**Six-legged curling robot with camera arm**

**Who and why**
- A university robotics laboratory wants to study legged motion on ice and show it at curling rinks.
- The robot walks to the hack on six legs, takes hold of a stone, kicks off, slides, spins the stone and releases it.

**Volume and cost**
- 2 a year.
- Build cost up to EUR 90,000 each; special tooling up to EUR 3,000 in all.

**Performance**
- Stone: 20 kg, 290 mm across, 114 mm high; pushed, never lifted; spun either way.
- Kick: 325 N from each rear foot; robot and stone reach 2 m/s.
- Walking: three feet down at a time; up to 400 N on one middle foot in a step.
- Camera: at least 850 mm above the ice while the robot lies on its belly; lenses up to 0.3 kg.
- One-hour session on a charge, at 48 V.
- Load and position logged at every leg joint.

**Size and mass**
- 75 kg.
- Standing, it passes a 950 mm rink gate.

**Must carry**
- The laboratory's camera: 29 x 29 mm, C-mount, 12 V.
- Its lidar: 108 mm across, 140 mm high, 1.1 kg, 12 V.

**Environment and safety**
- Air down to -5 °C, with dew when it comes indoors.
- Nothing metal touches the ice.
- Stop by a button on the robot and by radio. The body must then come down gently, and a raised camera must stay up.

**Maker**
- A prototype firm with turning, milling, sheet-metal, welding, routing and printing in house. Suppliers do casting, moulding, forging, heat treatment, grinding, gear cutting and circuit boards.

---

**What the ice asks of the legs**

1. **Kick.** Robot and stone are taken as 105 kg, since my mass estimate is 85 kg. Reaching 2 m/s takes 0.5 × 105 × 2² = 210 J. Two feet at 325 N need 210 / 650 = 0.32 m of stroke, before friction.

2. **Walking.** On three feet I estimate 341 N at the front foot, 268 N at the middle and 222 N at the rear. The brief's 400 N on a middle foot is a short peak.

**Legs and drives**

3. **Long rear legs, short others.** The joints turn at 288°/s (5.0 rad/s). On its belly the robot has its hips 183 mm above the foot centres. Two 500 mm links can start with the foot 0.40 m behind the hip and still give 2 m/s at 0.88 m, which is 0.48 m of stroke. At this hip height two 300 mm links never pass about 1.6 m/s. The other four legs only walk and hold the stone, so their thighs are 300 mm.

4. **Two sizes of one drive unit.** The kick asks at most 325 N × 0.5 m = 163 N m of a rear knee. A size 20 strain-wave set allows repeated peaks of 107 N m, so the four rear thigh and knee units take size 25, limited to 170 N m. The other fourteen are size 20. Making all eighteen large would add 14 × 0.29 = 4 kg of motors and reducers. Standard 100:1 cup sets and frameless motors suit the cost aim better than special gearing. Each unit has a crossed roller output bearing, a spoked steel disc with strain gauges, and encoders on rotor and output.

5. **Knee drives at the hips.** A large motor and reducer at the rear knee would put 0.76 kg on a 0.5 m lever, and the front knees are needed for the spin wheels. So the knees are driven through the thighs.

6. **Two links instead of a belt.** On an 80 mm pulley, 170 N m is 4.3 kN, and a belt narrow enough for the 21 mm room inside the thigh would stretch under it. One parallelogram loses its torque at the dead points, and the knees must pass straight. Two links on eccentrics 90° apart cover each other. With 14 mm of throw one link carries up to 107 / 0.014 = 7.6 kN, or 12.1 kN at the rear. More throw would drive the eyes into the screw posts at the thigh's rim, which they pass by 0.5 mm.

7. **Different links front and rear.** Short links are 7075 on thin full-complement ball bearings, good for 11.4 kN at rest. That is too little for 12.1 kN, so long links are case-hardened 16MnCr5 on needle rollers. Unguided between its eyes, a long link would buckle sideways at about 3 kN. Bronze guides and slide strips at two ribs cut the longest span to 170 mm, which raises this to 27 kN.

**Three kinds of hip**

8. **Front and middle: a stack in a sleeve.** The swing unit turns a sleeve. The thigh unit on its inner end turns the knee unit, which lies inside the sleeve and carries the thigh. The robot is 838 mm wide over the middle knee discs. With the knee unit outside the sleeve it would be about 998 mm and miss the gate.

9. **Rear: two units facing each other.** They stand on two lugs with the thigh between them. The foot is then 38 mm from the swing axis. A sleeve stack would put it at 119 mm, and each kick would wrench the hip three times as hard.

**Stone, belly and camera**

10. **Grip.** The front legs swing 90° inward and lie flat round the stone. With the robot on its skid, the tyres' mid-plane is 60.5 mm above the ice; the stone's is 57 mm. Two driven wheels at the knees spin the stone, and idlers at the toes steady it.

11. **Skid.** It is HDPE, under an aluminium lattice cage. Between workshop and ice it shrinks about 0.9 mm at each end, so its end holes are 6 mm round M4 screws.

12. **Arm.** Two 400 mm links with a parallelogram rod keep the camera level on one motor. Plates of 3 mm phenolic laminate on spacers need no mould. The actuator has a power-off brake, because a stop cuts its supply.

**Power, cables and stopping**

13. The 48 V, 14 Ah pack holds 672 Wh. The button, radio relay and computer enable lie in series. Any of them opens the contactor, and the drivers then short their windings. Eighteen leg brakes would add mass to a robot that is already too heavy.

14. Fourteen 7 mm cables feed the units. Front and middle knee units are fed by three cores that twist inside the thigh unit's hollow shaft. Elbow grommets turn the cables between the front caps, which pass 9.3 mm apart.

**Making two a year**

- Unit housings, hubs and shafts: turned, then drilled. Turning keeps spigots and bearing seats concentric.
- Thighs, shanks, sleeves, bulkheads, lugs and eccentrics: milled from plate or block, with pockets and ribs.
- Floor, deck, ribs, rails and cage: laser-cut, with edge holes drilled in jigs.
- Long links: milled soft, hardened, then ground on faces and raceways.
- Foot cores, wheel rims and idler lugs: sintered PA12, since moulds would break the tooling limit.
- Foot treads: natural rubber, pressed in one two-part mould.
- Bought: reducers, motors, bearings, wheel and arm actuators, battery and computer. The laboratory supplies its camera and lidar.

**Putting it together**

1. Bond the stators, build the units, solder in the cables and close the caps. A front or middle thigh unit is closed last, after its knee unit's cores are connected.
2. Press links, bearings and eccentrics together on the bench.
3. Build each leg with its hip: first thigh half, links and guides, second half on its dowels, then shank and foot.
4. Dowel the bulkheads to the floor. Hang the front and rear legs, then fit the side covers and the middle legs.
5. Fit the electrics, cage and skid, and last the deck with arm and lidar.

For service, a front or middle leg slides off after four coupling screws, but its two power cores must be unsoldered and its signal lead unplugged. A front leg's wheel cable is unplugged too.

**Check against the brief**

- Mass 75 kg: missed; estimated 85 kg. The drives already work near their limits, so smaller ones are no cure; I ask the laboratory whether it can accept 85 kg, which the kick and walking sums already use. If not, 10 kg must come off elsewhere before parts are ordered.
- Gate 950 mm: met, 838 mm standing.
- Kick 325 N a foot: to be tested. The knee needs 163 of 170 N m, which leaves only 4 % for friction in the linkage. That friction has to be worked out first. If it takes more, the drivers' limit must rise towards the reducer's 204 N m, and links and cranks be recalculated for it.
- 2 m/s with the stone: to be tested; the stroke suffices before friction.
- 400 N on a middle foot: met as a peak only, while the foot stays within 107 / 400 = 0.267 m of both hip and knee lengthwise. In the walking stance the thigh sees 400 × 0.174 = 70 N m, against 50 rated and 107 peak.
- Walking on three feet: to be tested. The rear thigh sees 222 × 0.46 = 102 N m, about 88 after the leg's own weight, against 87 rated. The front thigh is at about 49 of 50. Long stands on three feet will heat the motors, so the control must limit them and rest the robot on six; the time allowed is still to be calculated from the motors' heating.
- Stone held and spun: to be tested on ice.
- Camera height 850 mm: met, 944 mm to the lens axis.
- Lens 0.3 kg: met; it adds 0.3 × 9.81 × 0.4 = 1.2 N m to an estimated 5.7, against a 12 N m brake.
- One hour at 48 V: to be tested; the pack allows a mean of 670 W.
- Load and position at every leg joint: met at the drives' outputs. A knee is read at the hip, so its linkage's play and friction are in the reading; accuracy to be tested.
- Camera and lidar: met; both have their mounts and 12 V. The 29 mm camera sits on a 44 mm wide seat and the 108 mm lidar on a 120 × 132 mm plinth; with the inertial sensor and the radio they draw 1.6 of the 12 V rail's 5 A.
- Cold and dew: to be tested. The unit caps have vents, so dew can reach the driver boards; these need a protective lacquer, which isn't specified yet.
- No metal on the ice: met; rubber and HDPE touch it.
- Stop: button and radio fitted, and the arm's brake holds the camera. The gentle descent is missed. The legs have no brakes, and the drivers can short their windings only while their logic has power. A stop leaves that power on, but if the battery or main fuse fails, or the power plug on the deck is pulled, only the gears' friction slows the body. Before release the power board needs a buffer, not yet in the model, that feeds the logic until the body is down. The drivers' logic draws 48 × 0.45 = 22 W, so the buffer must hold 22 J for each second of sinking. The sinking speed with shorted windings has to be worked out first, and then tested.
- Cost and tooling: not costed; parts and shop hours must still be priced against EUR 90,000 each, and the mould and drilling jigs against EUR 3,000 in all. Shared units, standard reducers, laser-cut plate, sintered nylon and a single mould serve them.
- Close clearance: the rear thigh's hip boss passes the plate of its yoke by 1.0 mm. Pads with sharp inner edges would leave it only 0.2 mm, which milling errors can use up, so these edges have a 1.5 mm chamfer and leave 1.1 mm. Both parts are measured before the leg is built.

design.py (build123d, millimetres) builds the pieces and their assembly, and ends with product, the parts list, where each made piece names the folder of its shop programs. Part 1 of 4:

FILE: design.py
"""Six-legged curling robot: eighteen drive units, six legs with double-parallelogram knees, and a camera arm."""

import math
from collections import defaultdict
from types import SimpleNamespace

from build123d import *


HEIGHT = 342
SHANK_ANGLES = {"front": -81, "middle": -135, "rear": -104}  # the thighs follow, with the feet on the floor
LOWER_ARM_ANGLE, UPPER_ARM_ANGLE = -1, 151

# Screws, ISO 273 clearance
PITCH = {2.5: 0.45, 3: 0.5, 4: 0.7, 5: 0.8, 6: 1.0}
CLEAR = {2.5: 2.9, 3: 3.4, 4: 4.5, 5: 5.5, 6: 6.6}
CAP_HEAD = {2.5: 4.5, 3: 5.5, 4: 7.0, 5: 8.5, 6: 10.0}
BUTTON_HEAD = {2.5: 4.7, 3: 5.7, 4: 7.6}
SUNK_HEAD = {3: 6.72, 4: 8.96, 5: 11.2}
KEY = {2.5: 2, 3: 2.5, 4: 3, 5: 4, 6: 5}
SLIP, GRIP = 0.04, (0.01, 0.02)  # a spigot is this much under its bore; a pressed bearing is this much tight, under and from 35 across

# Bearings: bore, outside, width, grams
BEARINGS = {"6801": (12, 21, 5, 6), "6805": (25, 37, 7, 22), "6903": (17, 30, 7, 18), "6810": (50, 65, 7, 60), "6815": (75, 95, 10, 149), "6816": (80, 100, 10, 150), "RB4010": (40, 65, 10, 160)}
STOCK_BEARINGS = ("6801", "6805", "6903")
BEARING_KINDS = {"6810": "full-complement ball", "6815": "ball", "6816": "ball", "RB4010": "crossed roller"}
KNEE_BUSH, TAIL_BUSH, BUSH_FLANGE, BUSH_PLAY = (20, 23, 11.5), (40, 44, 5), (30, 1.5), 0.06  # wrapped bushes to ISO 3547: bore, outside, length
NEEDLES, RACEWAY_D, RACE_PLAY = (89, 2, 6.3), 55, 0.03  # needle rollers to ISO 3096: count, diameter, length
RACE_RIB, NEEDLE_WASHER_T = (63, 0.8), 1  # outside and thickness of the rib; it and the washer reach over the faces of a long link's eye
PIN_D, PIN_SLIP_D, SEAM_SLIP_D = 4, 4.02, 4.08  # locating dowels, and the holes that they slip into: for a close pair, and along a thigh's seam
PIN_SLOT, PIN_DEPTH = (6, 4.05), 6  # a bulkhead's dowel slot
SEAM_POSITION, CRANK_POSITION, TENON_PLACE = 0.055, 0.02, 0.012  # held closer than usual: the zones for a thigh's and a crank's dowel holes; plus or minus on each flank of a knee's tenon and mortise
EDGE_BREAK = 0.3  # cut edges that a hand meets are broken so much, or tumbled

# Drive unit: z = 0 is the front of the gear housing, and the output looks along +z
FLANGE_D, CAP_D = 110, 98
MOUNT_Z, FLANGE_Z, COLLAR_H, RIM_Z, CAP_Z, END_Z = -2, -9, 5, -73, -76, -80
OUTPUT_Z, GAUGE_Z, DISC_Z, PILOT, PILOT_PLAY, PIN_PROUD = 8, 7.5, 1.2, 2.5, 0.08, 3.5
NIP = 0.03  # the output bearing's seat and journal are faced this much short of its measured width, so that both rings are clamped
ROOM_FRONT_Z, ROOM_BACK_Z, GEAR_WALL, GEAR_LIP_D = -12.5, -26.5, 4, 56  # the gear housing is hollowed round the flexspline
WAVE_Z, NOSE_Z, ROTOR_BORE, SHAFT_D, BORE_D = -36, -40, 42, 12, 9
WALL_Z, WALL_T, WALL_HUB_D, HEAD_POCKET, FRONT_BEARING_Z, BACK_BEARING_Z = -43, 3.5, 42, 2.3, -51, -63.5
SHOULDER_Z, STACK_Z, STATOR_Z, STATOR_L = -50.5, -64, -69, 22
BOND, STATOR_PILOT = 0.1, 2.5  # the stator's glue line, and the land that centres it. Its epoxy is cured at 120 C, so the housing grips it at every working heat
BOARD_Z, BOARD_D, BOARD_BORE, BOARD_ROOM_D, RING_SEAT_Z, RING_Z = -69.5, 83.5, 10, 84, -65, -67.4
INSULATOR, POLE_RING, POLES = (83.8, 66, 0.25), (40, 34, 30), 20  # outside, bore, thickness; the rotor's encoder ring: outside, its magnet's bore, its hub's bore
OUTPUT_RING_D, SHAFT_END_Z = 21, -68  # the output's encoder ring, whose rim lies just outside the angle chip; the end of the through shaft that carries it
CORE_D, CORE_BEND, CORE_Z, CORE_LAY = 2.2, (5.1, -3.1, 6.6), 6.3, 1.35  # a cable's cores; centre and radius of their bend in the guide; their height over a board's underside
LEAD_R, LEAD_HOLE_D, STATOR_LEADS, SUPPLY_LEADS, KNEE_LEADS = 23, 2.15, (180, 270, 360), (308, 322), (218, 232)  # wires soldered into the board
BUS_SOCKET, KNEE_SOCKET, GAUGE_SOCKET = (-10.5, 33.5), (-21.5, 28), (-29, 20)
CUP_Z, CUP_BOSS, SHAFT_FLANGE_T = -13, 3, 2
COUPLING_D, COUPLING_BORE, COUPLING_Z, SKIRT_Z, RADIAL_Z = 96, 88, -81, -58, -64
PLUG_AT, PLUG_D, GROMMET_D, CABLE_D, ELBOW_H = (-20, -20), 14, 14, 7, 5
CAP_STEP, CAP_VENTS = (78, 0.8), ((2.5, 38, 0), (2, 24, 45))  # four vents of that size on each circle, from that angle

# Two sizes of unit, both 100:1
# They take standard cup sets (CSG-20 and CSG-25): cup_l runs from the flexspline's mounting face to the circular spline's. Motor, board and cap lie setback further back than drawn
# Size 20: the set gives 52 N m rated and 107 repeated peak; its motor 0.66 and 2.1 N m
SMALL = SimpleNamespace(prefix="", cup_l=21.5, setback=0, spigot_d=97, neck_d=80, motor_d=94, mouth_d=80, split_z=-27, case_pcd=88, clamp_d=80, clamp_t=5, clamp_pcd=72, clamp_screws=8,
                        cup_d=50.6, spline_d=70, spline_t=7.5, spline_pcd=62, spline_m=3, boss_d=32, hub_pcd=24, hub_m=5,
                        spoke_r=19.4, rim_z=1.7, output_d=56, output_pcd=49, output_m=4, stator_d=69, rotor_d=49, rated=50, peak=107)
# Size 25, for the rear thighs and knees with their 500 levers: the set gives 87 N m rated and 204 repeated peak; its motor 1.2 and 3.3 N m; the driver limits the peak
LARGE = SimpleNamespace(prefix="Rear ", cup_l=24, setback=6, spigot_d=99, neck_d=84, motor_d=CAP_D, mouth_d=85, split_z=-39, case_pcd=91, clamp_d=85, clamp_t=4.5, clamp_pcd=77, clamp_screws=12,
                        cup_d=63, spline_d=85, spline_t=10, spline_pcd=75, spline_m=4, boss_d=40, hub_pcd=30, hub_m=6,
                        spoke_r=22.8, rim_z=2.4, output_d=68, output_pcd=58, output_m=5, stator_d=76, rotor_d=54, rated=87, peak=170)
RATIO, SPEED = 100, 288

# Legs: z = 0 is the seam of the thigh, and the shank lies on its +z side
SHORT, LONG = 300, 500
BOSS_D, THIGH_W, THIGH_BLEND, THIGH_WALL, THIGH_EDGE, SKIN = 116, 64, 30, 3, 3, 2.5
MOUTH_BREAK = 0.6  # the chamfer of a counterbore that dips into the thigh's round edge
BACK_Z, FACE_Z = {SHORT: -20, LONG: -18}, {SHORT: 17, LONG: 18}
KNEE_BACK_Z, KNEE_FACE_Z, STEP_D, AXLE_BOSS_Z, RIM_SCREW_R, RIM_Y = -15, 14, 124, -23, 54.5, 28
DRIVE_Z, REAR_DRIVE_Z, HIP_FLOOR_Z, ROOM_Z, SEAT_Z, KNEE_SEAT, CRANK_BOSS_D = -15, -18, -13, 10.5, 10, 7, 104
KNEE_ROWS, KNEE_BOSS_D = {SHORT: 1, LONG: 2}, {SHORT: 71, LONG: 77}  # the 6810s that carry the shank
THROW, LINK_W, LINK_T, LINK_GAP, COLLAR_D, COLLAR_T = 14, 20, 8, 0.5, 53, 1
EYE_D, EYE_BLEND, EYE_GRIP, EYE_FLATS, LONG_LINK_T = {SHORT: 75, LONG: 73}, 45, 0.04, 72, 6.1  # the eyes are as large as can turn in the thigh
CRANK_PIN_D, CRANK_SLIP_D = 6, 6.02  # the hardened dowels are pressed into the drive and shank cranks, and slip into the tail and axle cranks
CRANK_DOWELS, CRANK_CLOCK, TENON, TENON_H = ((12, -2), (-2, 12), (19, 19)), -4, (38, 26, 5), 6
GUIDE, GUIDE_PLAY, SLIDE_STRIP, STRIP_T, LINK_BAR_FROM = (12, 61, 2), 0.2, (8, 46), {SHORT: 0.75, LONG: 3}, 64
RIBS, BAR_SCREWS = {SHORT: (100, 188), LONG: (170, 330)}, {SHORT: (160, 215), LONG: (100, 255, 410)}
CLIPS = ((100, BACK_Z[SHORT]), (188, BACK_Z[SHORT]), (258, KNEE_BACK_Z))
HIP_BOSS_Z, BAR_SCREW_Z = -24, -15
SHANKS = {"front": (285, 30, 48), "middle": (285, 24, 58), "rear": (LONG, 24, 60)}  # knee to the foot's centre, inner face, width at the foot
SHANK_Z, SHANK_ROOT_W, SHANK_EDGE, HUB_D, HUB_RECESS_D, LID_T, TRUSS_RIB = 52, 38, 2, 92, 66, 1.5, 2.5
THIGHS, HUB_FLOOR_Z = {"front": SHORT, "middle": SHORT, "rear": LONG}, {SHORT: 28, LONG: 38}
FOOT_R, FOOT_T, FOOT_COLLAR, FOOT_COLLAR_W, TREAD_T, TREAD_ARC = 40, 36, 32, 66, 6, 240
TONGUE, FOOT_SCREWS = (15, 36, 14), (0, -18)  # past the foot's centre, width, thickness
DISC_D, DISC_T = 152, 16
TYRE_D, TYRE_W, WHEEL_D, WHEEL_Z, WEB_Z, WEB_T = 122, 40, 102, 62, 72, 6
IDLER_D, IDLER_W, IDLER_AT, IDLER_Z, LUG_Z, SPANNER_HOLE = 64, 26, (250, -66), 77, 97, (2, 15)

# Hips
SWING_Y, MIDDLE_Y, FRONT_X, REAR_X = 125, 270, -362, 368
PAD_X, PLATE_T, LUG_T = 60, 8, 6
SLEEVE_FROM, SLEEVE_TO, SEAM_S, WINDOW = -33, 55, 81, (60, 34, 12)  # when both front legs swing in, their caps pass 9.3 apart
FLOAT, CAP_SEAT_D, CHEEK_LEAD = 1, 38, 1  # end play of the sleeve's two bearings in their seats; the trunnion cap's seat; lead-in between the bulkheads
YOKE, YOKE_T, YOKE_PAD, YOKE_SCREW = (104, 96), 7, (19, 11), (46, 12.5)
YOKE_PIN, YOKE_PIN_D, LUG_SLIP_D = 37.5, 5, 5.02  # the dowels are tight in the yoke, and slip through the lugs
YOKE_BREAK = 1.5  # the chamfer of the pads' inner edges, which the thigh's hip boss passes
CHEEK_ROOT_Y, CHEEK_ROOT_W, CHEEK_SCREWS = 106, 92, [(y, z) for y in (118, 144) for z in (-30, 30)]
CHEEK_PINS = ((131, -30), (131, 30))

# Body, about its centre
BODY_L, BODY_H, SIDE_Y, DECK_T, DECK_OVER = 600, 112, 151, 3, 1
SHELL_WALL, SHELL_ROOM, SHELL_NOSE, FLAT_FROM, LIP_DEPTH, LIP_T = 2, 112, 8, 115, 15, 10
BULKHEAD_X, BULKHEAD_T, BULKHEAD_Y, END_Y, RIB_X = 70, 12, 156, 60, 201
TONGUE_Y, TONGUE_SCREWS, TONGUE_PINS = 47, (-35, 0, 35), (-20, 20)
FRAME_SCREW_Y, BULKHEAD_PIN_Y, END_SCREW_Y, END_PIN_Y, RAIL_Y, RAIL_W, RAIL_SCREW = 50, 90, 25, 40, 125, 44, (40, 108)
EDGE_Y, EDGE_SCREWS, CORNER_SCREWS, RAIL_T = 119, (62, 76, 145, RIB_X), (72, 92), 6
SHELL_SCREW_ANGLES, METER_AT, METER = (-45, 45), (172, 16), (58, 28)
CAGE_T, CAGE_RAIL, CAGE_Z, CAGE_X, CAGE_TOP_X, CAGE_NOSE_X = 8, 26, -199, 284, 248, 298
SKID_TOP, SKID_LAND, SKID_Z, SKID_X, SKID_Y, SKID_SLOPE, SKID_FLOOR, SKID_R = -173, -178, -223, 308, 132, 16, 5, (12, 6)
BATTERY, COMPUTER, COMPUTER_X, IMU_X, RADIO_AT, CHARGE_AT = (112, 196, 88), (104, 170, 48), -140, -245, (-92, 86), (105, 92)
POWER_BOARD, POWER_AT, CONTACTOR_AT, FUSE_AT, RESISTOR_AT = (110, 180), (139.5, -15), (228, 0), (140, 92), (268, 0)
# The power board's sockets
LEG_SOCKETS, SIGNAL_X = [(33, 71.5 - 11 * k) for k in range(14)], 47
SOCKET_LEGS = ("middle",) * 2 + ("front",) * 2 + ("rear",) * 3  # from each end of that row inward
MAIN_SOCKETS = {"battery": (-37, 80), "key": (-19, 80), "contactor": (-1, 80)}
RAIL_SOCKETS = {"+24V": (-8, 54), "+12V": (-8, 34)}
WHEEL_SOCKETS, ARM_SOCKET = {"left front": (-18, -12), "right front": (-18, -20)}, (-8, -29)
SMALL_SOCKETS = {"stop button": (-40, -84), "radio stop": (-30, -84), "computer enable": (-20, -84), "contactor coil": (-10, -84), "battery meters": (0, -84)}
CAN_SOCKETS, RESISTOR_SOCKET = [(32, 83), (32, -83), (-46, -12)], (0, -40)
LIDAR_X, LIDAR_D, PLINTH, LIDAR_GLAND = -240, 108, (120, 132, 17), (13, 14, 10)  # the gland: across, length, height
STOP_AT = (-20, 92)

# Arm
SHOULDER, ARM_L, ARM_T, LOWER_GAP, UPPER_GAP = (-84, 136), 400, 3, 70, 44
ARM_CHEEK_Y, ARM_CHEEK_R, ARM_END_R, WRIST_R, STUB_T = 42.5, 52, 40, 29, 4
ARM_CRANK, ARM_CRANK_ANGLE, ROD_T = 36, 120, 8
LOWER_SPACERS, UPPER_SPACERS = ((75, -10), (88, -4), (109, 4), (165, 68), (208, 64), (215, 4), (246, 60), (334, -16)), ((165, 6), (165, 36), (340, 6), (300, 36))
BRIDGE_AT, BRIDGE_ANGLE, BRIDGE, STIRRUP_DROP, STIRRUP_W, STIRRUP_EYE = (82, 67), 21, (62, 6), 54, 38, 14
CAMERA, CAMERA_X, SEAT_TOP, WRIST_PIVOT_D, WRIST_PCD, TILT = (52, 29, 29), -20, 34, 18, 30, 15


def pressed(name):
    """Journal, housing bore and width for a bearing that is pressed in."""
    bore, outside, width, _ = BEARINGS[name]
    return bore + GRIP[bore >= 35], outside - GRIP[outside >= 35], width


def polar(r, angle):
    return r * math.cos(math.radians(angle)), r * math.sin(math.radians(angle))


def ring(pcd, count, first=0):
    return [polar(pcd / 2, first + k * 360 / count) for k in range(count)]


def four(x, y):
    return [(a * x, b * y) for a in (-1, 1) for b in (-1, 1)]


def shifted(points, x, y=0):
    return [(x + a, y + b) for a, b in points]


# Hole patterns
MOUNT_HOLES, THIGH_HOLES = ring(104, 8, 22.5), ring(SMALL.clamp_pcd, 8, 22.5)
WAVE_HOLES, BOARD_HOLES, CAP_HOLES = ring(19.5, 3), ring(77, 3, 30), ring(89, 6, 30)
for u in (SMALL, LARGE):
    u.case_holes, u.clamp_holes, u.spline_holes, u.hub_holes = ring(u.case_pcd, 6), ring(u.clamp_pcd, u.clamp_screws), ring(u.spline_pcd, 12, 15), ring(u.hub_pcd, 8, 22.5)
    u.output_holes, u.output_pins = [polar(u.output_pcd / 2, a) for a in (-30, 0, 30, 150, 180, 210, 120, 240, 60, -60)], ring(u.output_pcd, 2, 90)
    u.collar_z, u.spline_z, u.spline_end = u.split_z + COLLAR_H, CUP_Z - u.cup_l, CUP_Z - u.cup_l - u.spline_t
    u.cup_bore, u.motor = round(u.cup_d + 3), Pos(0, 0, -u.setback)
DISC_HOLES, WHEEL_HOLES, TRUNNION_HOLES = ring(76, 8, 22.5), ring(22, 6), ring(46, 8, 22.5)
ARM_HOLES, ARM_HUB_HOLES, ARM_MOTOR_HOLES, WRIST_HOLES, LIDAR_HOLES = ring(28, 6), ring(32, 4, 45), ring(84, 6), ring(WRIST_PCD, 6), ring(88, 4, 45)
CUP_SCREWS, WHEEL_PORTS = (45, 135, 225, 315), (35, (-100, 100))
LUG_HOLES = [(206, 0), (245, -14), (245, 14)]

# Sizes that follow
TOP, END_X = BODY_H / 2, BODY_L / 2
DECK_Z = TOP + DECK_T
UNIT_Z, REAR_UNIT_Z = DRIVE_Z - OUTPUT_Z, REAR_DRIVE_Z - OUTPUT_Z  # a unit's z = 0, from the seam of its thigh; that of a rear knee unit
LEDGE_Z = BOARD_Z + INSULATOR[2]
SHELL_L, SHELL_R = END_X - BULKHEAD_X - BULKHEAD_T, TOP + SHELL_WALL
CRANK_T, LINK_RELIEF = LINK_GAP + LINK_T, GUIDE[2] / 2 + GUIDE_PLAY - LINK_GAP
KNEE_END_Z = {length: SEAT_Z + rows * KNEE_SEAT for length, rows in KNEE_ROWS.items()}
FACE_BOSS_Z = {length: end + 1.5 for length, end in KNEE_END_Z.items()}
NECK_SEAT_D = pressed("6816")[0] + SLIP  # a short thigh slips onto the journal of the sleeve's bearing
DOWN, UP = (Align.CENTER, Align.CENTER, Align.MAX), (Align.CENTER, Align.CENTER, Align.MIN)
FLIP = Rot(180, 0, 0)


# Sketches and holes that many pieces use

def above(z, points):
    """Places on a face that looks along +z."""
    return [Pos(x, y, z) for x, y in points]


def below(z, points):
    """Places on a face that looks along -z."""
    return [Pos(x, y, z) * FLIP for x, y in points]


def facing(origin, way, x_dir=None):
    return Location(Plane(origin, x_dir=x_dir, z_dir=way))


def radial(r, z, angles):
    return [facing((*polar(r, a), z), (*polar(1, a), 0)) for a in angles]


def drill(places, d, depth):
    with Locations(*places):
        Cylinder(d / 2, depth, align=DOWN, mode=Mode.SUBTRACT)


def tap(places, m, depth):
    """A blind thread, over a core hole two pitches deeper."""
    drill(places, m, depth)
    drill(places, m - PITCH[m], depth + 2 * PITCH[m])


def ream(places, d, depth):
    """A blind dowel hole, over its drilled end."""
    drill(places, d, depth)
    drill(places, round(d) - 0.2, depth + 0.6)


def counterbore(places, m, depth, sunk):
    drill(places, CLEAR[m], depth)
    drill(places, CAP_HEAD[m] + 0.5, sunk)


def countersink(places, m, depth):
    drill(places, CLEAR[m], depth)
    with Locations(*places):
        Cone(0, SUNK_HEAD[m] / 2, SUNK_HEAD[m] / 2, align=DOWN, mode=Mode.SUBTRACT)


def seat(place, d, depth, lead=0.4):
    """A bore with its lead-in."""
    drill([place], d, depth)
    with Locations(place):
        Cone(d / 2, d / 2 + lead, lead, align=DOWN, mode=Mode.SUBTRACT)


def half_section(*corners):
    """Half a turned section from corners (diameter, z), or (diameter, z, chamfer)."""
    spots, points = [Vector(c[0] / 2, c[1]) for c in corners], []
    for k, corner in enumerate(corners):
        here, neighbours = spots[k], (spots[k - 1], spots[(k + 1) % len(spots)])
        points += [here + (n - here).normalized() * corner[2] for n in neighbours] if len(corner) > 2 else [here]
    with BuildSketch(Plane.XZ) as section:
        with BuildLine():
            Polyline(*points, close=True)
        make_face()
    return section.sketch


def outline(*points):
    """A polygon's points in counter-clockwise order, whichever way round they run."""
    turn = sum(a[0] * b[1] - a[1] * b[0] for a, b in zip(points, points[1:] + points[:1]))
    return points if turn > 0 else points[::-1]


def sharp(sketch):
    """The corners of a sketch."""
    ends = [(e.position_at(t), e.tangent_at(t)) for e in sketch.edges() for t in (0, 1)]
    return [v for v in sketch.vertices() if len(ways := [w for p, w in ends if (p - v.center()).length < 1e-4]) == 2 and abs(ways[0].dot(ways[1])) < 0.999]


def window(points, web, r):
    """An opening in a lattice: the polygon between its bars' centre lines, less half a bar, with round corners."""
    with BuildSketch() as opening:
        Polygon(*outline(*points), align=None)
        offset(amount=-web / 2 - r, kind=Kind.INTERSECTION)
        offset(amount=r)
    return opening.sketch


def crossed(x0, x1, half0, half1, web, r):
    """The four openings of one cross-braced bay."""
    corners = [(x0, -half0), (x1, -half1), (x1, half1), (x0, half0)]
    return [window((a, b, ((x0 + x1) / 2, 0)), web, r) for a, b in zip(corners, corners[1:] + corners[:1])]


def output_face(u, face, depth=0):
    """The seat of a piece on a unit's output, which looks along +z of face: pilot recess and two dowels; in a plate of that depth, ten countersunk screws."""
    seat(face * Pos(0, 0, -PILOT) * FLIP, u.output_d, PILOT)
    ream([face * p for p in below(0, u.output_pins)], PIN_SLIP_D, PIN_PROUD + 0.2)
    if depth:
        countersink([face * p for p in above(depth, u.output_holes)], u.output_m, depth)


def gear_housing(u, flanged=True):
    bearing_d, floor = BEARINGS["RB4010"][1], NIP - BEARINGS["RB4010"][2]
    spigot, neck, room = u.spigot_d - SLIP, u.neck_d if flanged else pressed("6816")[0], u.neck_d - 2 * GEAR_WALL
    front = [(spigot, 0, 0.4), (spigot, MOUNT_Z), (FLANGE_D, MOUNT_Z, 0.4), (FLANGE_D, FLANGE_Z), (neck, FLANGE_Z)] if flanged else [(neck, 0, 0.4)]
    if u is SMALL:
        pilot, rim, end = u.mouth_d - SLIP, u.spline_d + 4, u.spline_z - 2
        back = [(pilot, u.split_z), (pilot, u.split_z - 3, 0.4), (rim, u.split_z - 3), (rim, end), (u.spline_d, end, 0.4)]
    else:  # the circular spline centres both housings
        back = [(u.spline_d, u.split_z, 0.4)]
    with BuildPart() as part:
        revolve(half_section((bearing_d, 0, 0.4), *front, (neck, u.collar_z), (u.motor_d, u.collar_z), (u.motor_d, u.split_z), *back, (u.spline_d, u.spline_z), (u.cup_bore, u.spline_z),
                             (u.cup_bore, ROOM_BACK_Z), (room, ROOM_BACK_Z), (room, ROOM_FRONT_Z), (GEAR_LIP_D, ROOM_FRONT_Z), (GEAR_LIP_D, floor), (bearing_d, floor)), Axis.Z)
        tap(above(0, u.clamp_holes), 3, 7.5)
        tap(below(u.spline_z, u.spline_holes), u.spline_m, 1.5 * u.spline_m + 1)
        drill(above(u.collar_z, u.case_holes), CLEAR[3], COLLAR_H)
        if flanged:
            drill(above(MOUNT_Z, MOUNT_HOLES), CLEAR[3], MOUNT_Z - FLANGE_Z)
            drill(above(0, u.case_holes), CAP_HEAD[3] + 0.5, -FLANGE_Z)  # the case screws pass here
        else:
            tap(above(0, THIGH_HOLES), 4, 7.5)
    return part.part


def make_gear_housing():
    return gear_housing(SMALL)


def make_knee_gear_housing():
    return gear_housing(SMALL, flanged=False)


def make_rear_gear_housing():
    return gear_housing(LARGE)


def motor_housing(u, capped=True):
    bearing_d, bearing_w = pressed("6805")[1:]
    split, lip, end = u.split_z + u.setback, FRONT_BEARING_Z + bearing_w, CAP_Z if capped else COUPLING_Z + 4
    skirt, glued, pilot, land = COUPLING_BORE - PILOT_PLAY, u.stator_d + 2 * BOND, u.stator_d + SLIP, SHOULDER_Z - STATOR_PILOT
    mouth, (step, rim) = u.mouth_d, (LEDGE_Z, [(u.motor_d, RIM_Z), (CAP_D, RIM_Z, 0.4)]) if u is SMALL else (STACK_Z, [])
    rear = [*rim, (CAP_D, end, 0.4)] if capped else [(u.motor_d, SKIRT_Z + 0.5, 0.4), (skirt, SKIRT_Z + 0.5), (skirt, end, 0.4)]
    with BuildPart() as part:
        revolve(half_section((mouth, split, 0.4), (u.motor_d, split, 0.4), *rear, (BOARD_ROOM_D, end, 0.4), (BOARD_ROOM_D, step), (glued, step, 0.4), (glued, land - 0.5), (pilot, land),
                             (pilot, SHOULDER_Z), (bearing_d, SHOULDER_Z, 0.4), (bearing_d, lip), (bearing_d - 4, lip), (bearing_d - 4, WALL_Z), (mouth, WALL_Z)), Axis.Z)
        with BuildSketch(Plane.XY.offset(SHOULDER_Z)):  # room for the stator's end turns
            Circle(u.stator_d / 2 - 1.5)
            Circle(WALL_HUB_D / 2, mode=Mode.SUBTRACT)
        extrude(amount=WALL_Z - WALL_T - SHOULDER_Z, mode=Mode.SUBTRACT)
        drill(above(WALL_Z, u.spline_holes), CAP_HEAD[u.spline_m] + 1, HEAD_POCKET)
        tap(above(split, u.case_holes), 3, 6)
        if u is SMALL:
            tap(below(LEDGE_Z, BOARD_HOLES), 2.5, 5.5)
        if capped:
            tap(below(end, CAP_HOLES), 2.5, 5.5)
        else:
            tap(radial(COUPLING_BORE / 2, RADIAL_Z, CUP_SCREWS), 4, 5.5)
    return part.part


def make_motor_housing():
    return motor_housing(SMALL)


def make_knee_motor_housing():
    return motor_housing(SMALL, capped=False)


def make_rear_motor_housing():
    return motor_housing(LARGE)


def make_board_ring():
    """It is pressed in behind the larger stator, and carries the driver board."""
    outside, bore = BOARD_ROOM_D + 0.06, LARGE.stator_d - 3.6
    with BuildPart() as part:
        revolve(half_section((bore, STACK_Z, 0.3), (outside, STACK_Z, 0.5), (outside, LEDGE_Z), (bore, LEDGE_Z)), Axis.Z)
        drill(above(STACK_Z, BOARD_HOLES), 2.5, STACK_Z - LEDGE_Z)
    return part.part


def make_board_insulator():
    """Polyester film between the driver board and the metal that it is screwed to."""
    outside, bore, thick = INSULATOR
    with BuildPart() as part:
        with BuildSketch():
            Circle(outside / 2)
            Circle(bore / 2, mode=Mode.SUBTRACT)
            with Locations(*BOARD_HOLES):
                Circle(CLEAR[2.5] / 2, mode=Mode.SUBTRACT)
        extrude(amount=thick)
    return part.part


def make_unit_cap():
    spigot, floor, (step, rim) = BOARD_ROOM_D - SLIP, END_Z + 2, (CAP_STEP[0], END_Z + CAP_STEP[1])
    with BuildPart() as part:
        revolve(half_section((GROMMET_D, END_Z), (step, END_Z), (step, rim), (CAP_D, rim, 0.6), (CAP_D, CAP_Z), (spigot, CAP_Z), (spigot, CAP_Z + 1.5, 0.4), (spigot - 4, CAP_Z + 1.5),
                             (spigot - 4, floor + 1), (step - 2, floor + 1), (step - 2, floor), (GROMMET_D, floor)), Axis.Z)
        counterbore(below(END_Z, CAP_HOLES), 2.5, CAP_Z - END_Z, 2.5)
        for d, pcd, first in CAP_VENTS:
            drill(below(END_Z, ring(pcd, 4, first)), d, 2)
        drill(below(END_Z, [PLUG_AT]), PLUG_D, 2)  # service port
    return part.part


def make_coupling_cup():
    floor, rim, pilot, recess = COUPLING_Z + 4, COUPLING_Z - PILOT, SMALL.output_d, GROMMET_D + 4
    with BuildPart() as part:
        revolve(half_section((GROMMET_D, floor - 2), (recess, floor - 2), (recess, COUPLING_Z), (pilot, COUPLING_Z), (pilot, rim, 0.4), (pilot + 6, rim), (pilot + 6, COUPLING_Z), (COUPLING_D, COUPLING_Z, 0.4),
                             (COUPLING_D, SKIRT_Z), (COUPLING_BORE, SKIRT_Z, 0.4), (COUPLING_BORE, floor), (GROMMET_D, floor)), Axis.Z)
        countersink(above(floor, SMALL.output_holes), 4, 4)
        drill(above(floor, SMALL.output_pins), PIN_SLIP_D, 4)
        countersink(radial(COUPLING_D / 2, RADIAL_Z, CUP_SCREWS), 4, 4.5)
    return part.part


def clamp_ring(u):
    """It presses the output bearing's outer ring; the larger one is steel, since it reaches in under the torque disc."""
    outside, bore = u.clamp_d - SLIP, BEARINGS["RB4010"][1] - 7
    inside = [(bore, u.clamp_t)] if u is SMALL else [(bore, u.rim_z - 0.4), (u.output_d + 1, u.rim_z - 0.4), (u.output_d + 1, u.clamp_t)]
    with BuildPart() as part:
        revolve(half_section((outside, u.clamp_t, 0.3), (outside, 0), (bore, 0), *inside), Axis.Z)
        counterbore(above(u.clamp_t, u.clamp_holes), 3, u.clamp_t, 3)
        if u is SMALL:
            drill(above(u.clamp_t, THIGH_HOLES), CLEAR[4], u.clamp_t)
    return part.part


def make_clamp_ring():
    return clamp_ring(SMALL)


def make_rear_clamp_ring():
    return clamp_ring(LARGE)


def output_hub(u):
    bore, _, width = pressed("RB4010")
    with BuildPart() as part:
        revolve(half_section((SHAFT_D, DISC_Z), (47, DISC_Z), (47, -NIP), (bore, -NIP), (bore, -width, 0.4), (SHAFT_D, -width, 0.4)), Axis.Z)
        drill(above(DISC_Z, u.hub_holes), CLEAR[u.hub_m], width + DISC_Z)
    return part.part


def make_output_hub():
    return output_hub(SMALL)


def make_rear_output_hub():
    return output_hub(LARGE)


def race_plate(u):
    top = -BEARINGS["RB4010"][2]
    with BuildPart() as part:
        revolve(half_section((SHAFT_D, top), (47, top), (47, CUP_Z + 0.5), (u.boss_d, CUP_Z + 0.5), (u.boss_d, CUP_Z), (SHAFT_D, CUP_Z, 0.4)), Axis.Z)
        drill(above(top, u.hub_holes), CLEAR[u.hub_m], top - CUP_Z)
    return part.part


def make_race_plate():
    return race_plate(SMALL)


def make_rear_race_plate():
    return race_plate(LARGE)


def torque_disc(u):
    """Four spokes between hub and rim carry the strain gauges. The hub's screws come from behind, so the gauges' lead has the sunk face to itself."""
    rim, recess = u.output_d - PILOT_PLAY, 2 * u.spoke_r + 3.2
    with BuildPart() as part:
        revolve(half_section((SHAFT_D, DISC_Z, 0.4), (u.boss_d + 1, DISC_Z), (u.boss_d + 1, u.rim_z), (rim, u.rim_z), (rim, OUTPUT_Z, 0.4), (recess, OUTPUT_Z), (recess, GAUGE_Z), (SHAFT_D, GAUGE_Z, 1)), Axis.Z)
        with BuildSketch():
            for angle in (0, 90, 180, 270):
                SlotArc(Edge.make_circle(u.spoke_r, start_angle=angle + 18, end_angle=angle + 72), 3.6)
        extrude(amount=OUTPUT_Z, mode=Mode.SUBTRACT)
        for d, points in ((u.hub_m, u.hub_holes), (u.output_m, u.output_holes), (PIN_D, u.output_pins)):
            drill(above(OUTPUT_Z, points), d, OUTPUT_Z)
    return part.part


def make_torque_disc():
    return torque_disc(SMALL)


def make_rear_torque_disc():
    return torque_disc(LARGE)


def gauge_foil(u):
    with BuildPart() as part:
        with BuildSketch(Plane.XY.offset(GAUGE_Z)):
            Circle(u.spoke_r - 1.8)
            Rectangle(2 * u.spoke_r + 2.2, 5)
            Rectangle(5, 2 * u.spoke_r + 2.2)
            Circle(u.spoke_r - 3.8, mode=Mode.SUBTRACT)
        extrude(amount=0.2)
    return part.part


def through_shaft(u):
    top, shaft, (journal, _, width), back = CUP_Z - CUP_BOSS, SHAFT_D - SLIP, pressed("6801"), BACK_BEARING_Z - u.setback
    with BuildPart() as part:
        revolve(half_section((BORE_D, 5, 0.4), (shaft, 5, 0.4), (shaft, top), (u.boss_d, top), (u.boss_d, top - SHAFT_FLANGE_T), (SHAFT_D + 1, top - SHAFT_FLANGE_T), (SHAFT_D + 1, back + width),
                             (journal, back + width), (journal, SHAFT_END_Z - u.setback, 0.4), (BORE_D, SHAFT_END_Z - u.setback, 0.4)), Axis.Z)
        drill(above(top, u.hub_holes), CLEAR[u.hub_m], SHAFT_FLANGE_T)
    return part.part


def make_through_shaft():
    return through_shaft(SMALL)


def make_rear_through_shaft():
    return through_shaft(LARGE)


def make_rotor_shaft():
    """The rotor slips on from the front and the encoder ring from the back, each with adhesive, against the flange between them."""
    journal, (_, tail, width), rotor_seat, ring_seat, end = pressed("6805")[0], pressed("6801"), ROTOR_BORE - SLIP, POLE_RING[2] - SLIP, RING_SEAT_Z - 2
    with BuildPart() as part:
        revolve(half_section((14, NOSE_Z), (journal, NOSE_Z, 0.4), (journal, FRONT_BEARING_Z), (28.5, FRONT_BEARING_Z), (28.5, FRONT_BEARING_Z - 1), (rotor_seat, FRONT_BEARING_Z - 1, 0.4),
                             (rotor_seat, STACK_Z), (46, STACK_Z), (46, RING_SEAT_Z), (ring_seat, RING_SEAT_Z), (ring_seat, end, 0.4), (26, end), (26, BACK_BEARING_Z), (tail, BACK_BEARING_Z, 0.4),
                             (tail, BACK_BEARING_Z + width), (18, BACK_BEARING_Z + width), (18, FRONT_BEARING_Z), (14, FRONT_BEARING_Z)), Axis.Z)
        tap(above(NOSE_Z, WAVE_HOLES), 3, 7)
    return part.part


def circular_spline(u):
    with BuildPart() as part:
        revolve(half_section((u.cup_d + 1, u.spline_z), (u.spline_d, u.spline_z, 0.3), (u.spline_d, u.spline_end, 0.3), (u.cup_d + 1, u.spline_end)), Axis.Z)
        drill(above(u.spline_z, u.spline_holes), CLEAR[u.spline_m], u.spline_t)
    return part.part


def flexspline(u):
    teeth, bore = u.cup_d + 0.8, u.cup_d - 1
    with BuildPart() as part:
        revolve(half_section((SHAFT_D, CUP_Z), (u.cup_d, CUP_Z, 0.3), (u.cup_d, u.spline_z), (teeth, u.spline_z), (teeth, u.spline_end), (bore, u.spline_end), (bore, CUP_Z - 0.6),
                             (u.boss_d, CUP_Z - 0.6), (u.boss_d, CUP_Z - CUP_BOSS), (SHAFT_D, CUP_Z - CUP_BOSS)), Axis.Z)
        drill(above(CUP_Z, u.hub_holes), CLEAR[u.hub_m], CUP_BOSS)
    return part.part


def wave_generator(u):
    cam, front, back, hub = u.cup_d - 1.2, u.spline_z + u.setback, u.spline_end + u.setback, FRONT_BEARING_Z + BEARINGS["6805"][2]
    with BuildPart() as part:
        revolve(half_section((14, WAVE_Z), (28.5, WAVE_Z), (28.5, front), (cam, front, 0.4), (cam, back), (28.5, back), (28.5, hub), (25, hub), (25, NOSE_Z), (14, NOSE_Z)), Axis.Z)
        drill(above(WAVE_Z, WAVE_HOLES), CLEAR[3], WAVE_Z - NOSE_Z)
    return part.part


def tube(outside, inside, z0, z1):
    with BuildPart() as part:
        with BuildSketch(Plane.XY.offset(z0)):
            Circle(outside / 2)
            Circle(inside / 2, mode=Mode.SUBTRACT)
        extrude(amount=z1 - z0)
    return part.part


def stator(u):
    bore, turns, front = u.rotor_d + 1, u.stator_d - 4, STATOR_Z + STATOR_L
    with BuildPart() as part:
        revolve(half_section((bore + 2, front), (turns, front, 1), (turns, SHOULDER_Z), (u.stator_d, SHOULDER_Z, 0.3), (u.stator_d, STACK_Z), (turns, STACK_Z), (turns, STATOR_Z, 1),
                             (bore + 2, STATOR_Z), (bore + 2, STACK_Z), (bore, STACK_Z), (bore, SHOULDER_Z), (bore + 2, SHOULDER_Z)), Axis.Z)
    return part.part


def rotor(u):
    return tube(u.rotor_d, ROTOR_BORE, STACK_Z, FRONT_BEARING_Z)


def make_motor_encoder_ring():
    """It has as many poles as the motor, so their field has died away at the output's encoder chip."""
    return tube(POLE_RING[0], POLE_RING[2], RING_Z, RING_SEAT_Z)


def make_output_encoder_ring():
    bore, front = pressed("6801")[0] + SLIP, BACK_BEARING_Z
    with BuildPart() as part:
        revolve(half_section((bore, front), (14.5, front), (14.5, front - 0.2), (OUTPUT_RING_D, front - 0.2), (OUTPUT_RING_D, RING_Z), (bore, RING_Z)), Axis.Z)
    return part.part


def make_driver_board():
    """Its parts look toward the cap."""
    with BuildPart() as part:
        with BuildSketch():
            Circle(BOARD_D / 2)
            Circle(BOARD_BORE / 2, mode=Mode.SUBTRACT)
            with Locations(*[(x, -y) for x, y in BOARD_HOLES]):
                Circle(2.7 / 2, mode=Mode.SUBTRACT)
            with Locations(*[polar(LEAD_R, a) for a in STATOR_LEADS + SUPPLY_LEADS + KNEE_LEADS]):
                Circle(LEAD_HOLE_D / 2, mode=Mode.SUBTRACT)
        extrude(amount=1.6)
    return part.part


def make_core_guide():
    """It is glued into the middle of a thigh unit's board, whose underside is z = 0. The knee's three cores are bedded in its bend with silicone, and leave it along +x.."""
    (x, z, r), wall = CORE_BEND, 0.85
    half = 1.5 * CORE_D + 0.05
    with BuildPart() as part:
        with BuildSketch(Plane.XZ):
            with Locations((x + r, z)):
                SlotCenterToCenter(2 * r, 2 * (r + wall) + CORE_D)
            with Locations((x + r - 1, 1.6)):
                Rectangle(3 * r, r, align=(Align.MAX, Align.MIN), mode=Mode.INTERSECT)
        extrude(amount=half + wall, both=True)
        revolve(half_section((0, -1), (BOARD_BORE - 0.2, -1, 0.3), (BOARD_BORE - 0.2, 1.6), (0, 1.6)), Axis.Z)
        with Locations((-3.4, 0)):
            Box(2, BOARD_BORE, 4, align=(Align.MAX, Align.CENTER, Align.CENTER), mode=Mode.SUBTRACT)  # the gauges' lead passes here
        with BuildSketch(Plane.XZ):
            with Locations((x + r, z)):
                SlotCenterToCenter(2 * r, 2 * r + CORE_D)
                SlotCenterToCenter(2 * r, 2 * r - CORE_D, mode=Mode.SUBTRACT)
        extrude(amount=half, both=True, mode=Mode.SUBTRACT)
    return part.part


def grommet(bore, *flare):
    with BuildPart() as part:
        revolve(half_section((bore, 1, *flare), (GROMMET_D + 3, 1, 0.4), (GROMMET_D + 3, 0), (GROMMET_D, 0), (GROMMET_D, -2), (GROMMET_D + 1, -2), (GROMMET_D, -3), (bore, -3)), Axis.Z)
    return part.part


def make_grommet():
    """It grips the unit's cable."""
    return grommet(CABLE_D)


def make_core_grommet():
    """In the coupling cup it grips the knee's three cores.."""
    return grommet(4.5, 1.5)


def make_elbow_grommet():
    """Between the front hips, and between the rear ones, it turns the cable along the swing axis, +x, where the gap between the two caps never closes.."""
    with BuildPart() as part:
        add(make_grommet())
        Cylinder(ELBOW_H + 1, 2 * ELBOW_H, align=UP)
        fillet(part.edges().group_by(Axis.Z)[-1], 2)
        mouth = facing((16, 0, ELBOW_H), (1, 0, 0))
        with Locations(mouth):
            Cylinder(CABLE_D / 2 + 1, 16, align=DOWN)
        drill([mouth], CABLE_D, 16 + CABLE_D / 2 + 0.3)
        drill([Pos(0, 0, ELBOW_H - 1)], CABLE_D, ELBOW_H)
    return part.part


def make_port_plug():
    with BuildPart() as part:
        revolve(half_section((0, 2.5), (PLUG_D + 3, 2.5, 0.6), (PLUG_D + 3, 0), (PLUG_D, 0), (PLUG_D, -2), (PLUG_D + 1, -2), (PLUG_D, -3), (0, -3)), Axis.Z)
    return part.part


# Standard parts

def race(name, outer):
    bore, outside, width, _ = BEARINGS[name]
    split = bore + (outside - bore) * (0.45 if name == "RB4010" else 0.32)
    a, b = (split + 0.3, outside) if outer else (split, bore)
    track = [] if name in STOCK_BEARINGS else [(a, 0.75 * width), (a + 0.3 * (outside - bore), width / 2), (a, 0.25 * width)]  # the balls or rollers in their raceway
    with BuildPart() as part:
        revolve(half_section((a, 0), (b, 0, 0.3), (b, width, 0.3), (a, width), *track), Axis.Z)
    return part.part


def screw(name):
    """By its name, such as "Cap screw M3x10": the origin is the face that bears, or the top of a countersunk head."""
    kind, (m, length) = name.split()[0], map(float, name.split("M")[-1].split("x"))
    head, top = {"Cap": lambda: ([(m, 0), (CAP_HEAD[m], 0), (CAP_HEAD[m], m, m / 10)], m),
                 "Button": lambda: ([(m, 0), (BUTTON_HEAD[m], 0), (BUTTON_HEAD[m], m / 12), (0.9 * BUTTON_HEAD[m], 0.22 * m), (m, 0.55 * m)], 0.55 * m),
                 "Countersunk": lambda: ([(m, (m - SUNK_HEAD[m]) / 2), (SUNK_HEAD[m], 0)], 0)}[kind]()
    with BuildPart() as part:
        revolve(half_section((0, -length), (m, -length, m / 10), *head, (0, top)), Axis.Z)
        with BuildSketch(Plane.XY.offset(top)):
            RegularPolygon(KEY[m] / 2 * (1 if kind == "Cap" else 0.8), 6, major_radius=False)
        extrude(amount=-0.45 * m, mode=Mode.SUBTRACT)
    return part.part


def dowel(d, length):
    with BuildPart() as part:
        revolve(half_section((0, 0), (d, 0, d / 10), (d, length, d / 10), (0, length)), Axis.Z)
    return part.part


# Thighs: two milled halves that close on the links

def bone(length, end_d, width, blend, z=0):
    with BuildSketch(Plane.XY.offset(z)) as shape:
        with Locations((0, 0), (length, 0)):
            Circle(end_d / 2)
        with Locations((length / 2, 0)):
            Rectangle(length, width)
        fillet(sharp(shape.sketch_local), blend)
    return shape.sketch


def rim_screws(length):
    """The screws at the hip, along the bar and at the knee."""
    hip = [polar(RIM_SCREW_R, a) for a in (45, 135, 180, 225, 315)] if length == SHORT else []
    knee = [(length + x, y) for x, y in ring(2 * RIM_SCREW_R, 4, 45)]
    return hip, [(x, y) for x in BAR_SCREWS[length] for y in (-RIM_Y, RIM_Y)], knee


def seam_pins(length):
    """Dowels line the halves' bearings up, and carry the links' force across the seam."""
    hip = ring(2 * RIM_SCREW_R, 4, 45) if length == LONG else []
    return hip + [(x, way * RIM_Y) for x in RIBS[length] for way in (-1, 1)]


def seam_hole(length, back):
    """The dowels are pressed into the half that is put first, and slip into the one that closes the thigh."""
    return SEAM_SLIP_D if back == (length == LONG) else PIN_D


def thigh_half(length, level):
    """What both halves share: the outline with its round edge, the room for the links, ribbed pockets in the bar, and seats for dowels and guides. level is the outer face."""
    way, (hip, bar, knee) = math.copysign(1, level), rim_screws(length)
    with BuildPart() as part:
        extrude(bone(length, BOSS_D, THIGH_W, THIGH_BLEND), amount=level, dir=(0, 0, 1))
        fillet(part.edges().group_by(Axis.Z)[-1 if way > 0 else 0], THIGH_EDGE)
        with BuildSketch() as room:
            add(bone(length, BOSS_D - 2 * THIGH_WALL, THIGH_W - 2 * THIGH_WALL, THIGH_BLEND + THIGH_WALL))
            with Locations(*bar, *seam_pins(length)):
                Circle(3.5, mode=Mode.SUBTRACT)
            with Locations(*hip, *knee):
                Circle(RIM_SCREW_R - THROW - EYE_D[length] / 2 - 0.5, mode=Mode.SUBTRACT)
            fillet(sharp(room.sketch_local), 3.2)
        extrude(amount=way * ROOM_Z, mode=Mode.SUBTRACT)
        ribs = sorted({62, *RIBS[length], length - 62})
        with BuildSketch():
            for a, b in zip(ribs, ribs[1:]):
                with Locations(((a + b) / 2, 0)):
                    RectangleRounded(b - a - 8, 48, 6.5)
        extrude(amount=level - way * SKIN, mode=Mode.SUBTRACT)
        with BuildSketch():
            with Locations(*[(x, 0) for x in RIBS[length]]):
                RectangleRounded(*GUIDE[:2], 3.2)
        extrude(amount=way * GUIDE[2] / 2, mode=Mode.SUBTRACT)
        ream((below if way > 0 else above)(0, seam_pins(length)), seam_hole(length, way < 0), 8.5)
    return part.part


def head_seats(places, depth, sunk, mouth):
    """Counterbores for the seam's screws, with their mouths chamfered."""
    drill(places, CLEAR[2.5], depth)
    for place in places:
        seat(place, CAP_HEAD[2.5] + 0.5, sunk, mouth)


def thigh_back(length):
    """The half that its drive turns."""
    level, (hip, bar, knee) = BACK_Z[length], rim_screws(length)
    with BuildPart() as part:
        add(thigh_half(length, level))
        drill(above(KNEE_BACK_Z, [(length, 0)]), STEP_D, KNEE_BACK_Z - level)
        if length == SHORT:
            nose = HIP_BOSS_Z - 3  # it bears on the sleeve's bearing
            neck = SMALL.neck_d
            revolve(half_section((neck, level), (FLANGE_D - 2, level), (FLANGE_D - 2, HIP_BOSS_Z), (neck + 5, HIP_BOSS_Z), (neck + 5, nose), (neck, nose)), Axis.Z)
            seat(Pos(0, 0, nose) * FLIP, NECK_SEAT_D, UNIT_Z + SMALL.clamp_t - nose)
            drill([Pos()], 2 * RIM_SCREW_R - 8, -HIP_FLOOR_Z)
            drill([Pos()], SMALL.output_d + 7.5, -level)
            countersink(above(HIP_FLOOR_Z, THIGH_HOLES), 4, 5)
            tap(above(0, hip), 2.5, 7)
            tap([Pos(x, 0, z) * FLIP for x, z in CLIPS], 3, 6)
        else:
            seat(Pos(0, 0, level) * FLIP, LARGE.output_d, DRIVE_Z - level)
            drill(below(DRIVE_Z, LARGE.output_pins), PIN_SLIP_D, -DRIVE_Z)
            countersink(above(-ROOM_Z, LARGE.output_holes), LARGE.output_m, 5)
            seat(Pos(0, 0, -ROOM_Z), TAIL_BUSH[1], -level - ROOM_Z)
        with Locations((length, 0, KNEE_BACK_Z)):
            Cone(15, 15 + KNEE_BACK_Z - AXLE_BOSS_Z, KNEE_BACK_Z - AXLE_BOSS_Z, align=DOWN)
        drill([Pos(length, 0)], BUSH_FLANGE[0] + 1, SEAT_Z + BUSH_FLANGE[1])
        seat(Pos(length, 0, -SEAT_Z - BUSH_FLANGE[1]), KNEE_BUSH[1], -AXLE_BOSS_Z)
        seat(Pos(length, 0, AXLE_BOSS_Z) * FLIP, KNEE_BUSH[1], EDGE_BREAK, EDGE_BREAK)
        head_seats(below(level, bar), -level, BAR_SCREW_Z - level, MOUTH_BREAK)
        head_seats(below(KNEE_BACK_Z, knee), -KNEE_BACK_Z, 3, EDGE_BREAK)
    return part.part

def thigh_face(length):
    """The half on the shank's side. It has a bearing on each crank, so both halves share the links' force."""
    level, (hip, bar, knee) = FACE_Z[length], rim_screws(length)
    with BuildPart() as part:
        add(thigh_half(length, level))
        drill(below(KNEE_FACE_Z, [(length, 0)]), STEP_D, level - KNEE_FACE_Z)
        with Locations((length, 0, KNEE_FACE_Z)):
            Cylinder(KNEE_BOSS_D[length] / 2, FACE_BOSS_Z[length] - KNEE_FACE_Z, align=UP)
        seat(Pos(length, 0, ROOM_Z) * FLIP, pressed("6810")[1], KNEE_END_Z[length] - ROOM_Z)
        drill([Pos(length, 0) * FLIP], BEARINGS["6810"][1] - 4, FACE_BOSS_Z[length])
        if length == SHORT:
            with BuildSketch():
                Circle(RIM_SCREW_R - 5)
                Circle(TAIL_BUSH[1] / 2 + 5, mode=Mode.SUBTRACT)
            extrude(amount=level - SKIN, mode=Mode.SUBTRACT)
            seat(Pos(0, 0, ROOM_Z) * FLIP, TAIL_BUSH[1], SEAT_Z + TAIL_BUSH[2] - ROOM_Z)
            head_seats(above(level, hip), level, 3, MOUTH_BREAK)
        else:
            _, bore, width, _ = BEARINGS["6815"]  # H7, in which the outer ring slides
            with Locations((0, 0, level)):
                Cylinder(CRANK_BOSS_D / 2, ROOM_Z + width - level, align=UP)
            seat(Pos(0, 0, ROOM_Z) * FLIP, bore, width)
        tap(below(0, bar + knee), 2.5, 6)
    return part.part


def make_short_thigh_back():
    return thigh_back(SHORT)


def make_short_thigh_face():
    return thigh_face(SHORT)


def make_long_thigh_back():
    return thigh_back(LONG)


def make_long_thigh_face():
    return thigh_face(LONG)


# The knee linkage: two links on eccentrics a quarter turn apart, so that one drives while the other passes its dead point.
# At its drive's peak a short link carries 7.6 kN, on full-complement 6810s that bear 11.4 kN at rest; a long one carries 12.1 kN, on needles that bear 40 kN.
# Each link is guided on both faces at its eyes and at the thigh's two ribs. Sizes

EYE_SEAT_D, NEEDLE_BORE = BEARINGS["6810"][1] - EYE_GRIP, RACEWAY_D + 2 * NEEDLES[1]
RACEWAY_ENDS = (LINK_RELIEF - GUIDE_PLAY, LINK_T - NEEDLE_WASHER_T)


def make_short_link():
    with BuildPart() as part:
        extrude(bone(SHORT, EYE_D[SHORT], LINK_W, EYE_BLEND), amount=LINK_T)
        with Locations((SHORT / 2, 0, LINK_T)):
            Box(SHORT - 2 * LINK_BAR_FROM, LINK_W, 1, align=UP)
        with Locations((SHORT / 2, 0)):
            Box(SHORT - 2 * LINK_BAR_FROM, LINK_W, LINK_RELIEF, align=UP, mode=Mode.SUBTRACT)
        for x in (0, SHORT):
            seat(Pos(x, 0, LINK_T), EYE_SEAT_D, BEARINGS["6810"][2])
            drill([Pos(x, 0, LINK_T)], EYE_SEAT_D - 4, LINK_T)
    return part.part


def make_long_link(stock=0):
    """Case-hardened and ground like a connecting rod: its bores are the needles' outer raceways. stock is left on them and on its faces for grinding."""
    low, thick = LINK_RELIEF - stock, LONG_LINK_T + 2 * stock
    with BuildPart() as part:
        with BuildSketch(Plane.XY.offset(low)):
            add(bone(LONG, EYE_D[LONG], LINK_W, EYE_BLEND))
            with Locations((LONG / 2, 0)):
                Rectangle(2 * LONG, EYE_FLATS, mode=Mode.INTERSECT)  # the vises grip here
        extrude(amount=thick)
        for x in (0, LONG):
            seat(Pos(x, 0, low + thick), NEEDLE_BORE - 2 * stock, thick, 0.3 + 2 * stock)
    return part.part


def make_eccentric_race(stock=0):
    """The needles' inner raceway, hardened and ground; they and the link's eye run between its rib and the needle washer."""
    (rib, rib_t), bore, way = RACE_RIB, BEARINGS["6810"][0] - 2 * stock, RACEWAY_D - RACE_PLAY + 2 * stock
    back, (start, end) = RACEWAY_ENDS[0] - rib_t, (z + stock for z in RACEWAY_ENDS)
    with BuildPart() as part:
        revolve(half_section((bore, back), (rib, back), (rib, start), (way, start), (way, end, 0.3 + 2 * stock), (bore, end, 0.3 + 2 * stock)), Axis.Z)
        if stock:  # the rib's root is round for the quench
            fillet(part.edges().filter_by(GeomType.CIRCLE).group_by(Axis.Z)[1].sort_by(SortBy.RADIUS)[0], 0.6)
    return part.part


def make_needle_washer():
    return tube(RACE_RIB[0], BEARINGS["6810"][0] + 0.3, RACEWAY_ENDS[1], LINK_T)


def make_needle_set():
    return tube(NEEDLE_BORE, RACEWAY_D, (sum(RACEWAY_ENDS) - NEEDLES[2]) / 2, (sum(RACEWAY_ENDS) + NEEDLES[2]) / 2)


def make_link_guide():
    """It lies between the two links, clamped in the thigh's seam."""
    with BuildPart() as part:
        with BuildSketch():
            RectangleRounded(GUIDE[0] - 0.4, GUIDE[1] - 0.4, 3.1)
            with Locations((0, RIM_Y + PIN_D), (0, -RIM_Y - PIN_D)):
                SlotCenterToCenter(2 * PIN_D, PIN_D + 0.4, rotation=90, mode=Mode.SUBTRACT)
        extrude(amount=GUIDE[2] / 2, both=True)
    return part.part


def slide_strip(length):
    with BuildPart() as part:
        Box(*SLIDE_STRIP, STRIP_T[length], align=DOWN)
    return part.part


def eccentric(seat_d=pressed("6810")[0], hole=CRANK_PIN_D):
    """It lies under z = 0, thrown toward +x, with a collar behind its bearing and three dowel holes."""
    with BuildPart() as part:
        with Locations((THROW, 0)):
            add(revolve(half_section((0, 0), (seat_d, 0, 0.4), (seat_d, -CRANK_T), (COLLAR_D, -CRANK_T), (COLLAR_D, -CRANK_T - COLLAR_T), (0, -CRANK_T - COLLAR_T)), Axis.Z, mode=Mode.PRIVATE))
        ream(above(0, CRANK_DOWELS), hole, 6.5)
    return part.part


def journal(d, length, shoulder=None, play=0):
    """A journal behind an eccentric; its shoulder stops play short of the bearing."""
    top = -CRANK_T - COLLAR_T
    root = [(shoulder, top), (shoulder, play - SEAT_Z), (d, play - SEAT_Z)] if shoulder else [(d, top)]
    return half_section((0, top), *root, (d, -SEAT_Z - length, 0.4), (0, -SEAT_Z - length))


def drive_crank(u, face):
    """Its link's bearing slips on after the screws are in, with retaining compound. The larger one's flange is the journal of the thigh's 6815."""
    top, end, clock = -CRANK_T - COLLAR_T, face - PILOT, Rot(0, 0, CRANK_CLOCK)
    rim = u.output_d + 6 if u is SMALL else pressed("6815")[0]
    flange = [(rim, top), (rim, end)] if u is SMALL else [(rim + 4, top), (rim + 4, -ROOM_Z), (rim, -ROOM_Z), (rim, end, 0.4)]
    with BuildPart() as part:
        add(eccentric(BEARINGS["6810"][0] - SLIP))
        revolve(half_section((0, top), *flange, (0, end)), Axis.Z)
        output_face(u, clock * Pos(0, 0, face))
        counterbore([clock * p for p in above(0, u.output_holes[:3])], u.output_m, -face, -face - 5)
        countersink([clock * p for p in above(top, u.output_holes[3:8])], u.output_m, top - face + 0.5)
        drill([Pos()], 6, -face)
    return part.part


def make_drive_crank():
    return drive_crank(SMALL, DRIVE_Z)


def make_rear_drive_crank():
    return drive_crank(LARGE, REAR_DRIVE_Z)


def make_tail_crank():
    length = TAIL_BUSH[2] - 0.3
    with BuildPart() as part:
        add(eccentric(hole=CRANK_SLIP_D))
        revolve(journal(TAIL_BUSH[0] - BUSH_PLAY, length), Axis.Z)
        counterbore([Pos(0, 0, -SEAT_Z - length) * FLIP], 6, SEAT_Z + length, length + 2)
    return part.part


def make_axle_crank():
    with BuildPart() as part:
        add(eccentric(hole=CRANK_SLIP_D))
        revolve(journal(KNEE_BUSH[0] - BUSH_PLAY, KNEE_SEAT, 25, 0.1), Axis.Z)
        drill([Pos()], 6, 9)
        drill([Pos()], 5, 11)
        drill([Pos(0, 0, -SEAT_Z - KNEE_SEAT) * FLIP], 4, 6)
    return part.part


def shank_crank(end):
    with BuildPart() as part:
        add(eccentric())
        revolve(journal(BEARINGS["6810"][0], end - SEAT_Z, COLLAR_D - 1), Axis.Z)
        with BuildSketch(Plane.XY.offset(-end)):
            RectangleRounded(TENON[1] - SLIP, TENON[0] - SLIP, TENON[2])
        extrude(amount=-TENON_H)
        drill([Pos()], CLEAR[6], end + TENON_H)
    return part.part


def make_shank_crank():
    return shank_crank(KNEE_END_Z[SHORT])


def make_rear_shank_crank():
    return shank_crank(KNEE_END_Z[LONG])


def make_axle_washer():
    with BuildPart() as part:
        revolve(half_section((0, 0), (19.5, 0), (19.5, 4.8), (22, 4.8), (22, 6, 0.6), (0, 6)), Axis.Z)
        countersink([Pos(0, 0, 6)], 4, 6)
    return part.part


def make_tail_bush():
    bore, outside, length = TAIL_BUSH
    return tube(outside + SLIP, bore, 0, length)


def make_knee_bush():
    (flange, thick), (bore, outside, length) = BUSH_FLANGE, KNEE_BUSH
    with BuildPart() as part:
        revolve(half_section((bore, 0, 0.5), (flange, 0), (flange, thick), (outside + SLIP, thick), (outside + SLIP, length, 0.4), (bore, length)), Axis.Z)
    return part.part


# Shanks: a cross-braced tray under a thin lid

def shank_width(kind, x):
    length, _, width = SHANKS[kind]
    return SHANK_ROOT_W + (width - SHANK_ROOT_W) * (x - HUB_D / 2) / (length - FOOT_COLLAR - HUB_D / 2)


def shank_bays(kind):
    """Where the bays of the truss begin and end."""
    start, end = 60, LUG_HOLES[0][0] - 10 if kind == "front" else SHANKS[kind][0] - FOOT_COLLAR - 17
    count = round((end - start) / 60)
    return [(start + (end - start) * k / count, start + (end - start) * (k + 1) / count) for k in range(count)]


def lid_screws(kind):
    bays = shank_bays(kind)
    return [((a + b) / 2, 0) for a, b in bays[::2]] + [(SHANKS[kind][0] - FOOT_COLLAR - 8, 0)]


def shank_bar(kind, start):
    end = SHANKS[kind][0] - FOOT_COLLAR
    return [(x, side * shank_width(kind, x) / 2) for x, side in ((start, -1), (end, -1), (end, 1), (start, 1))]
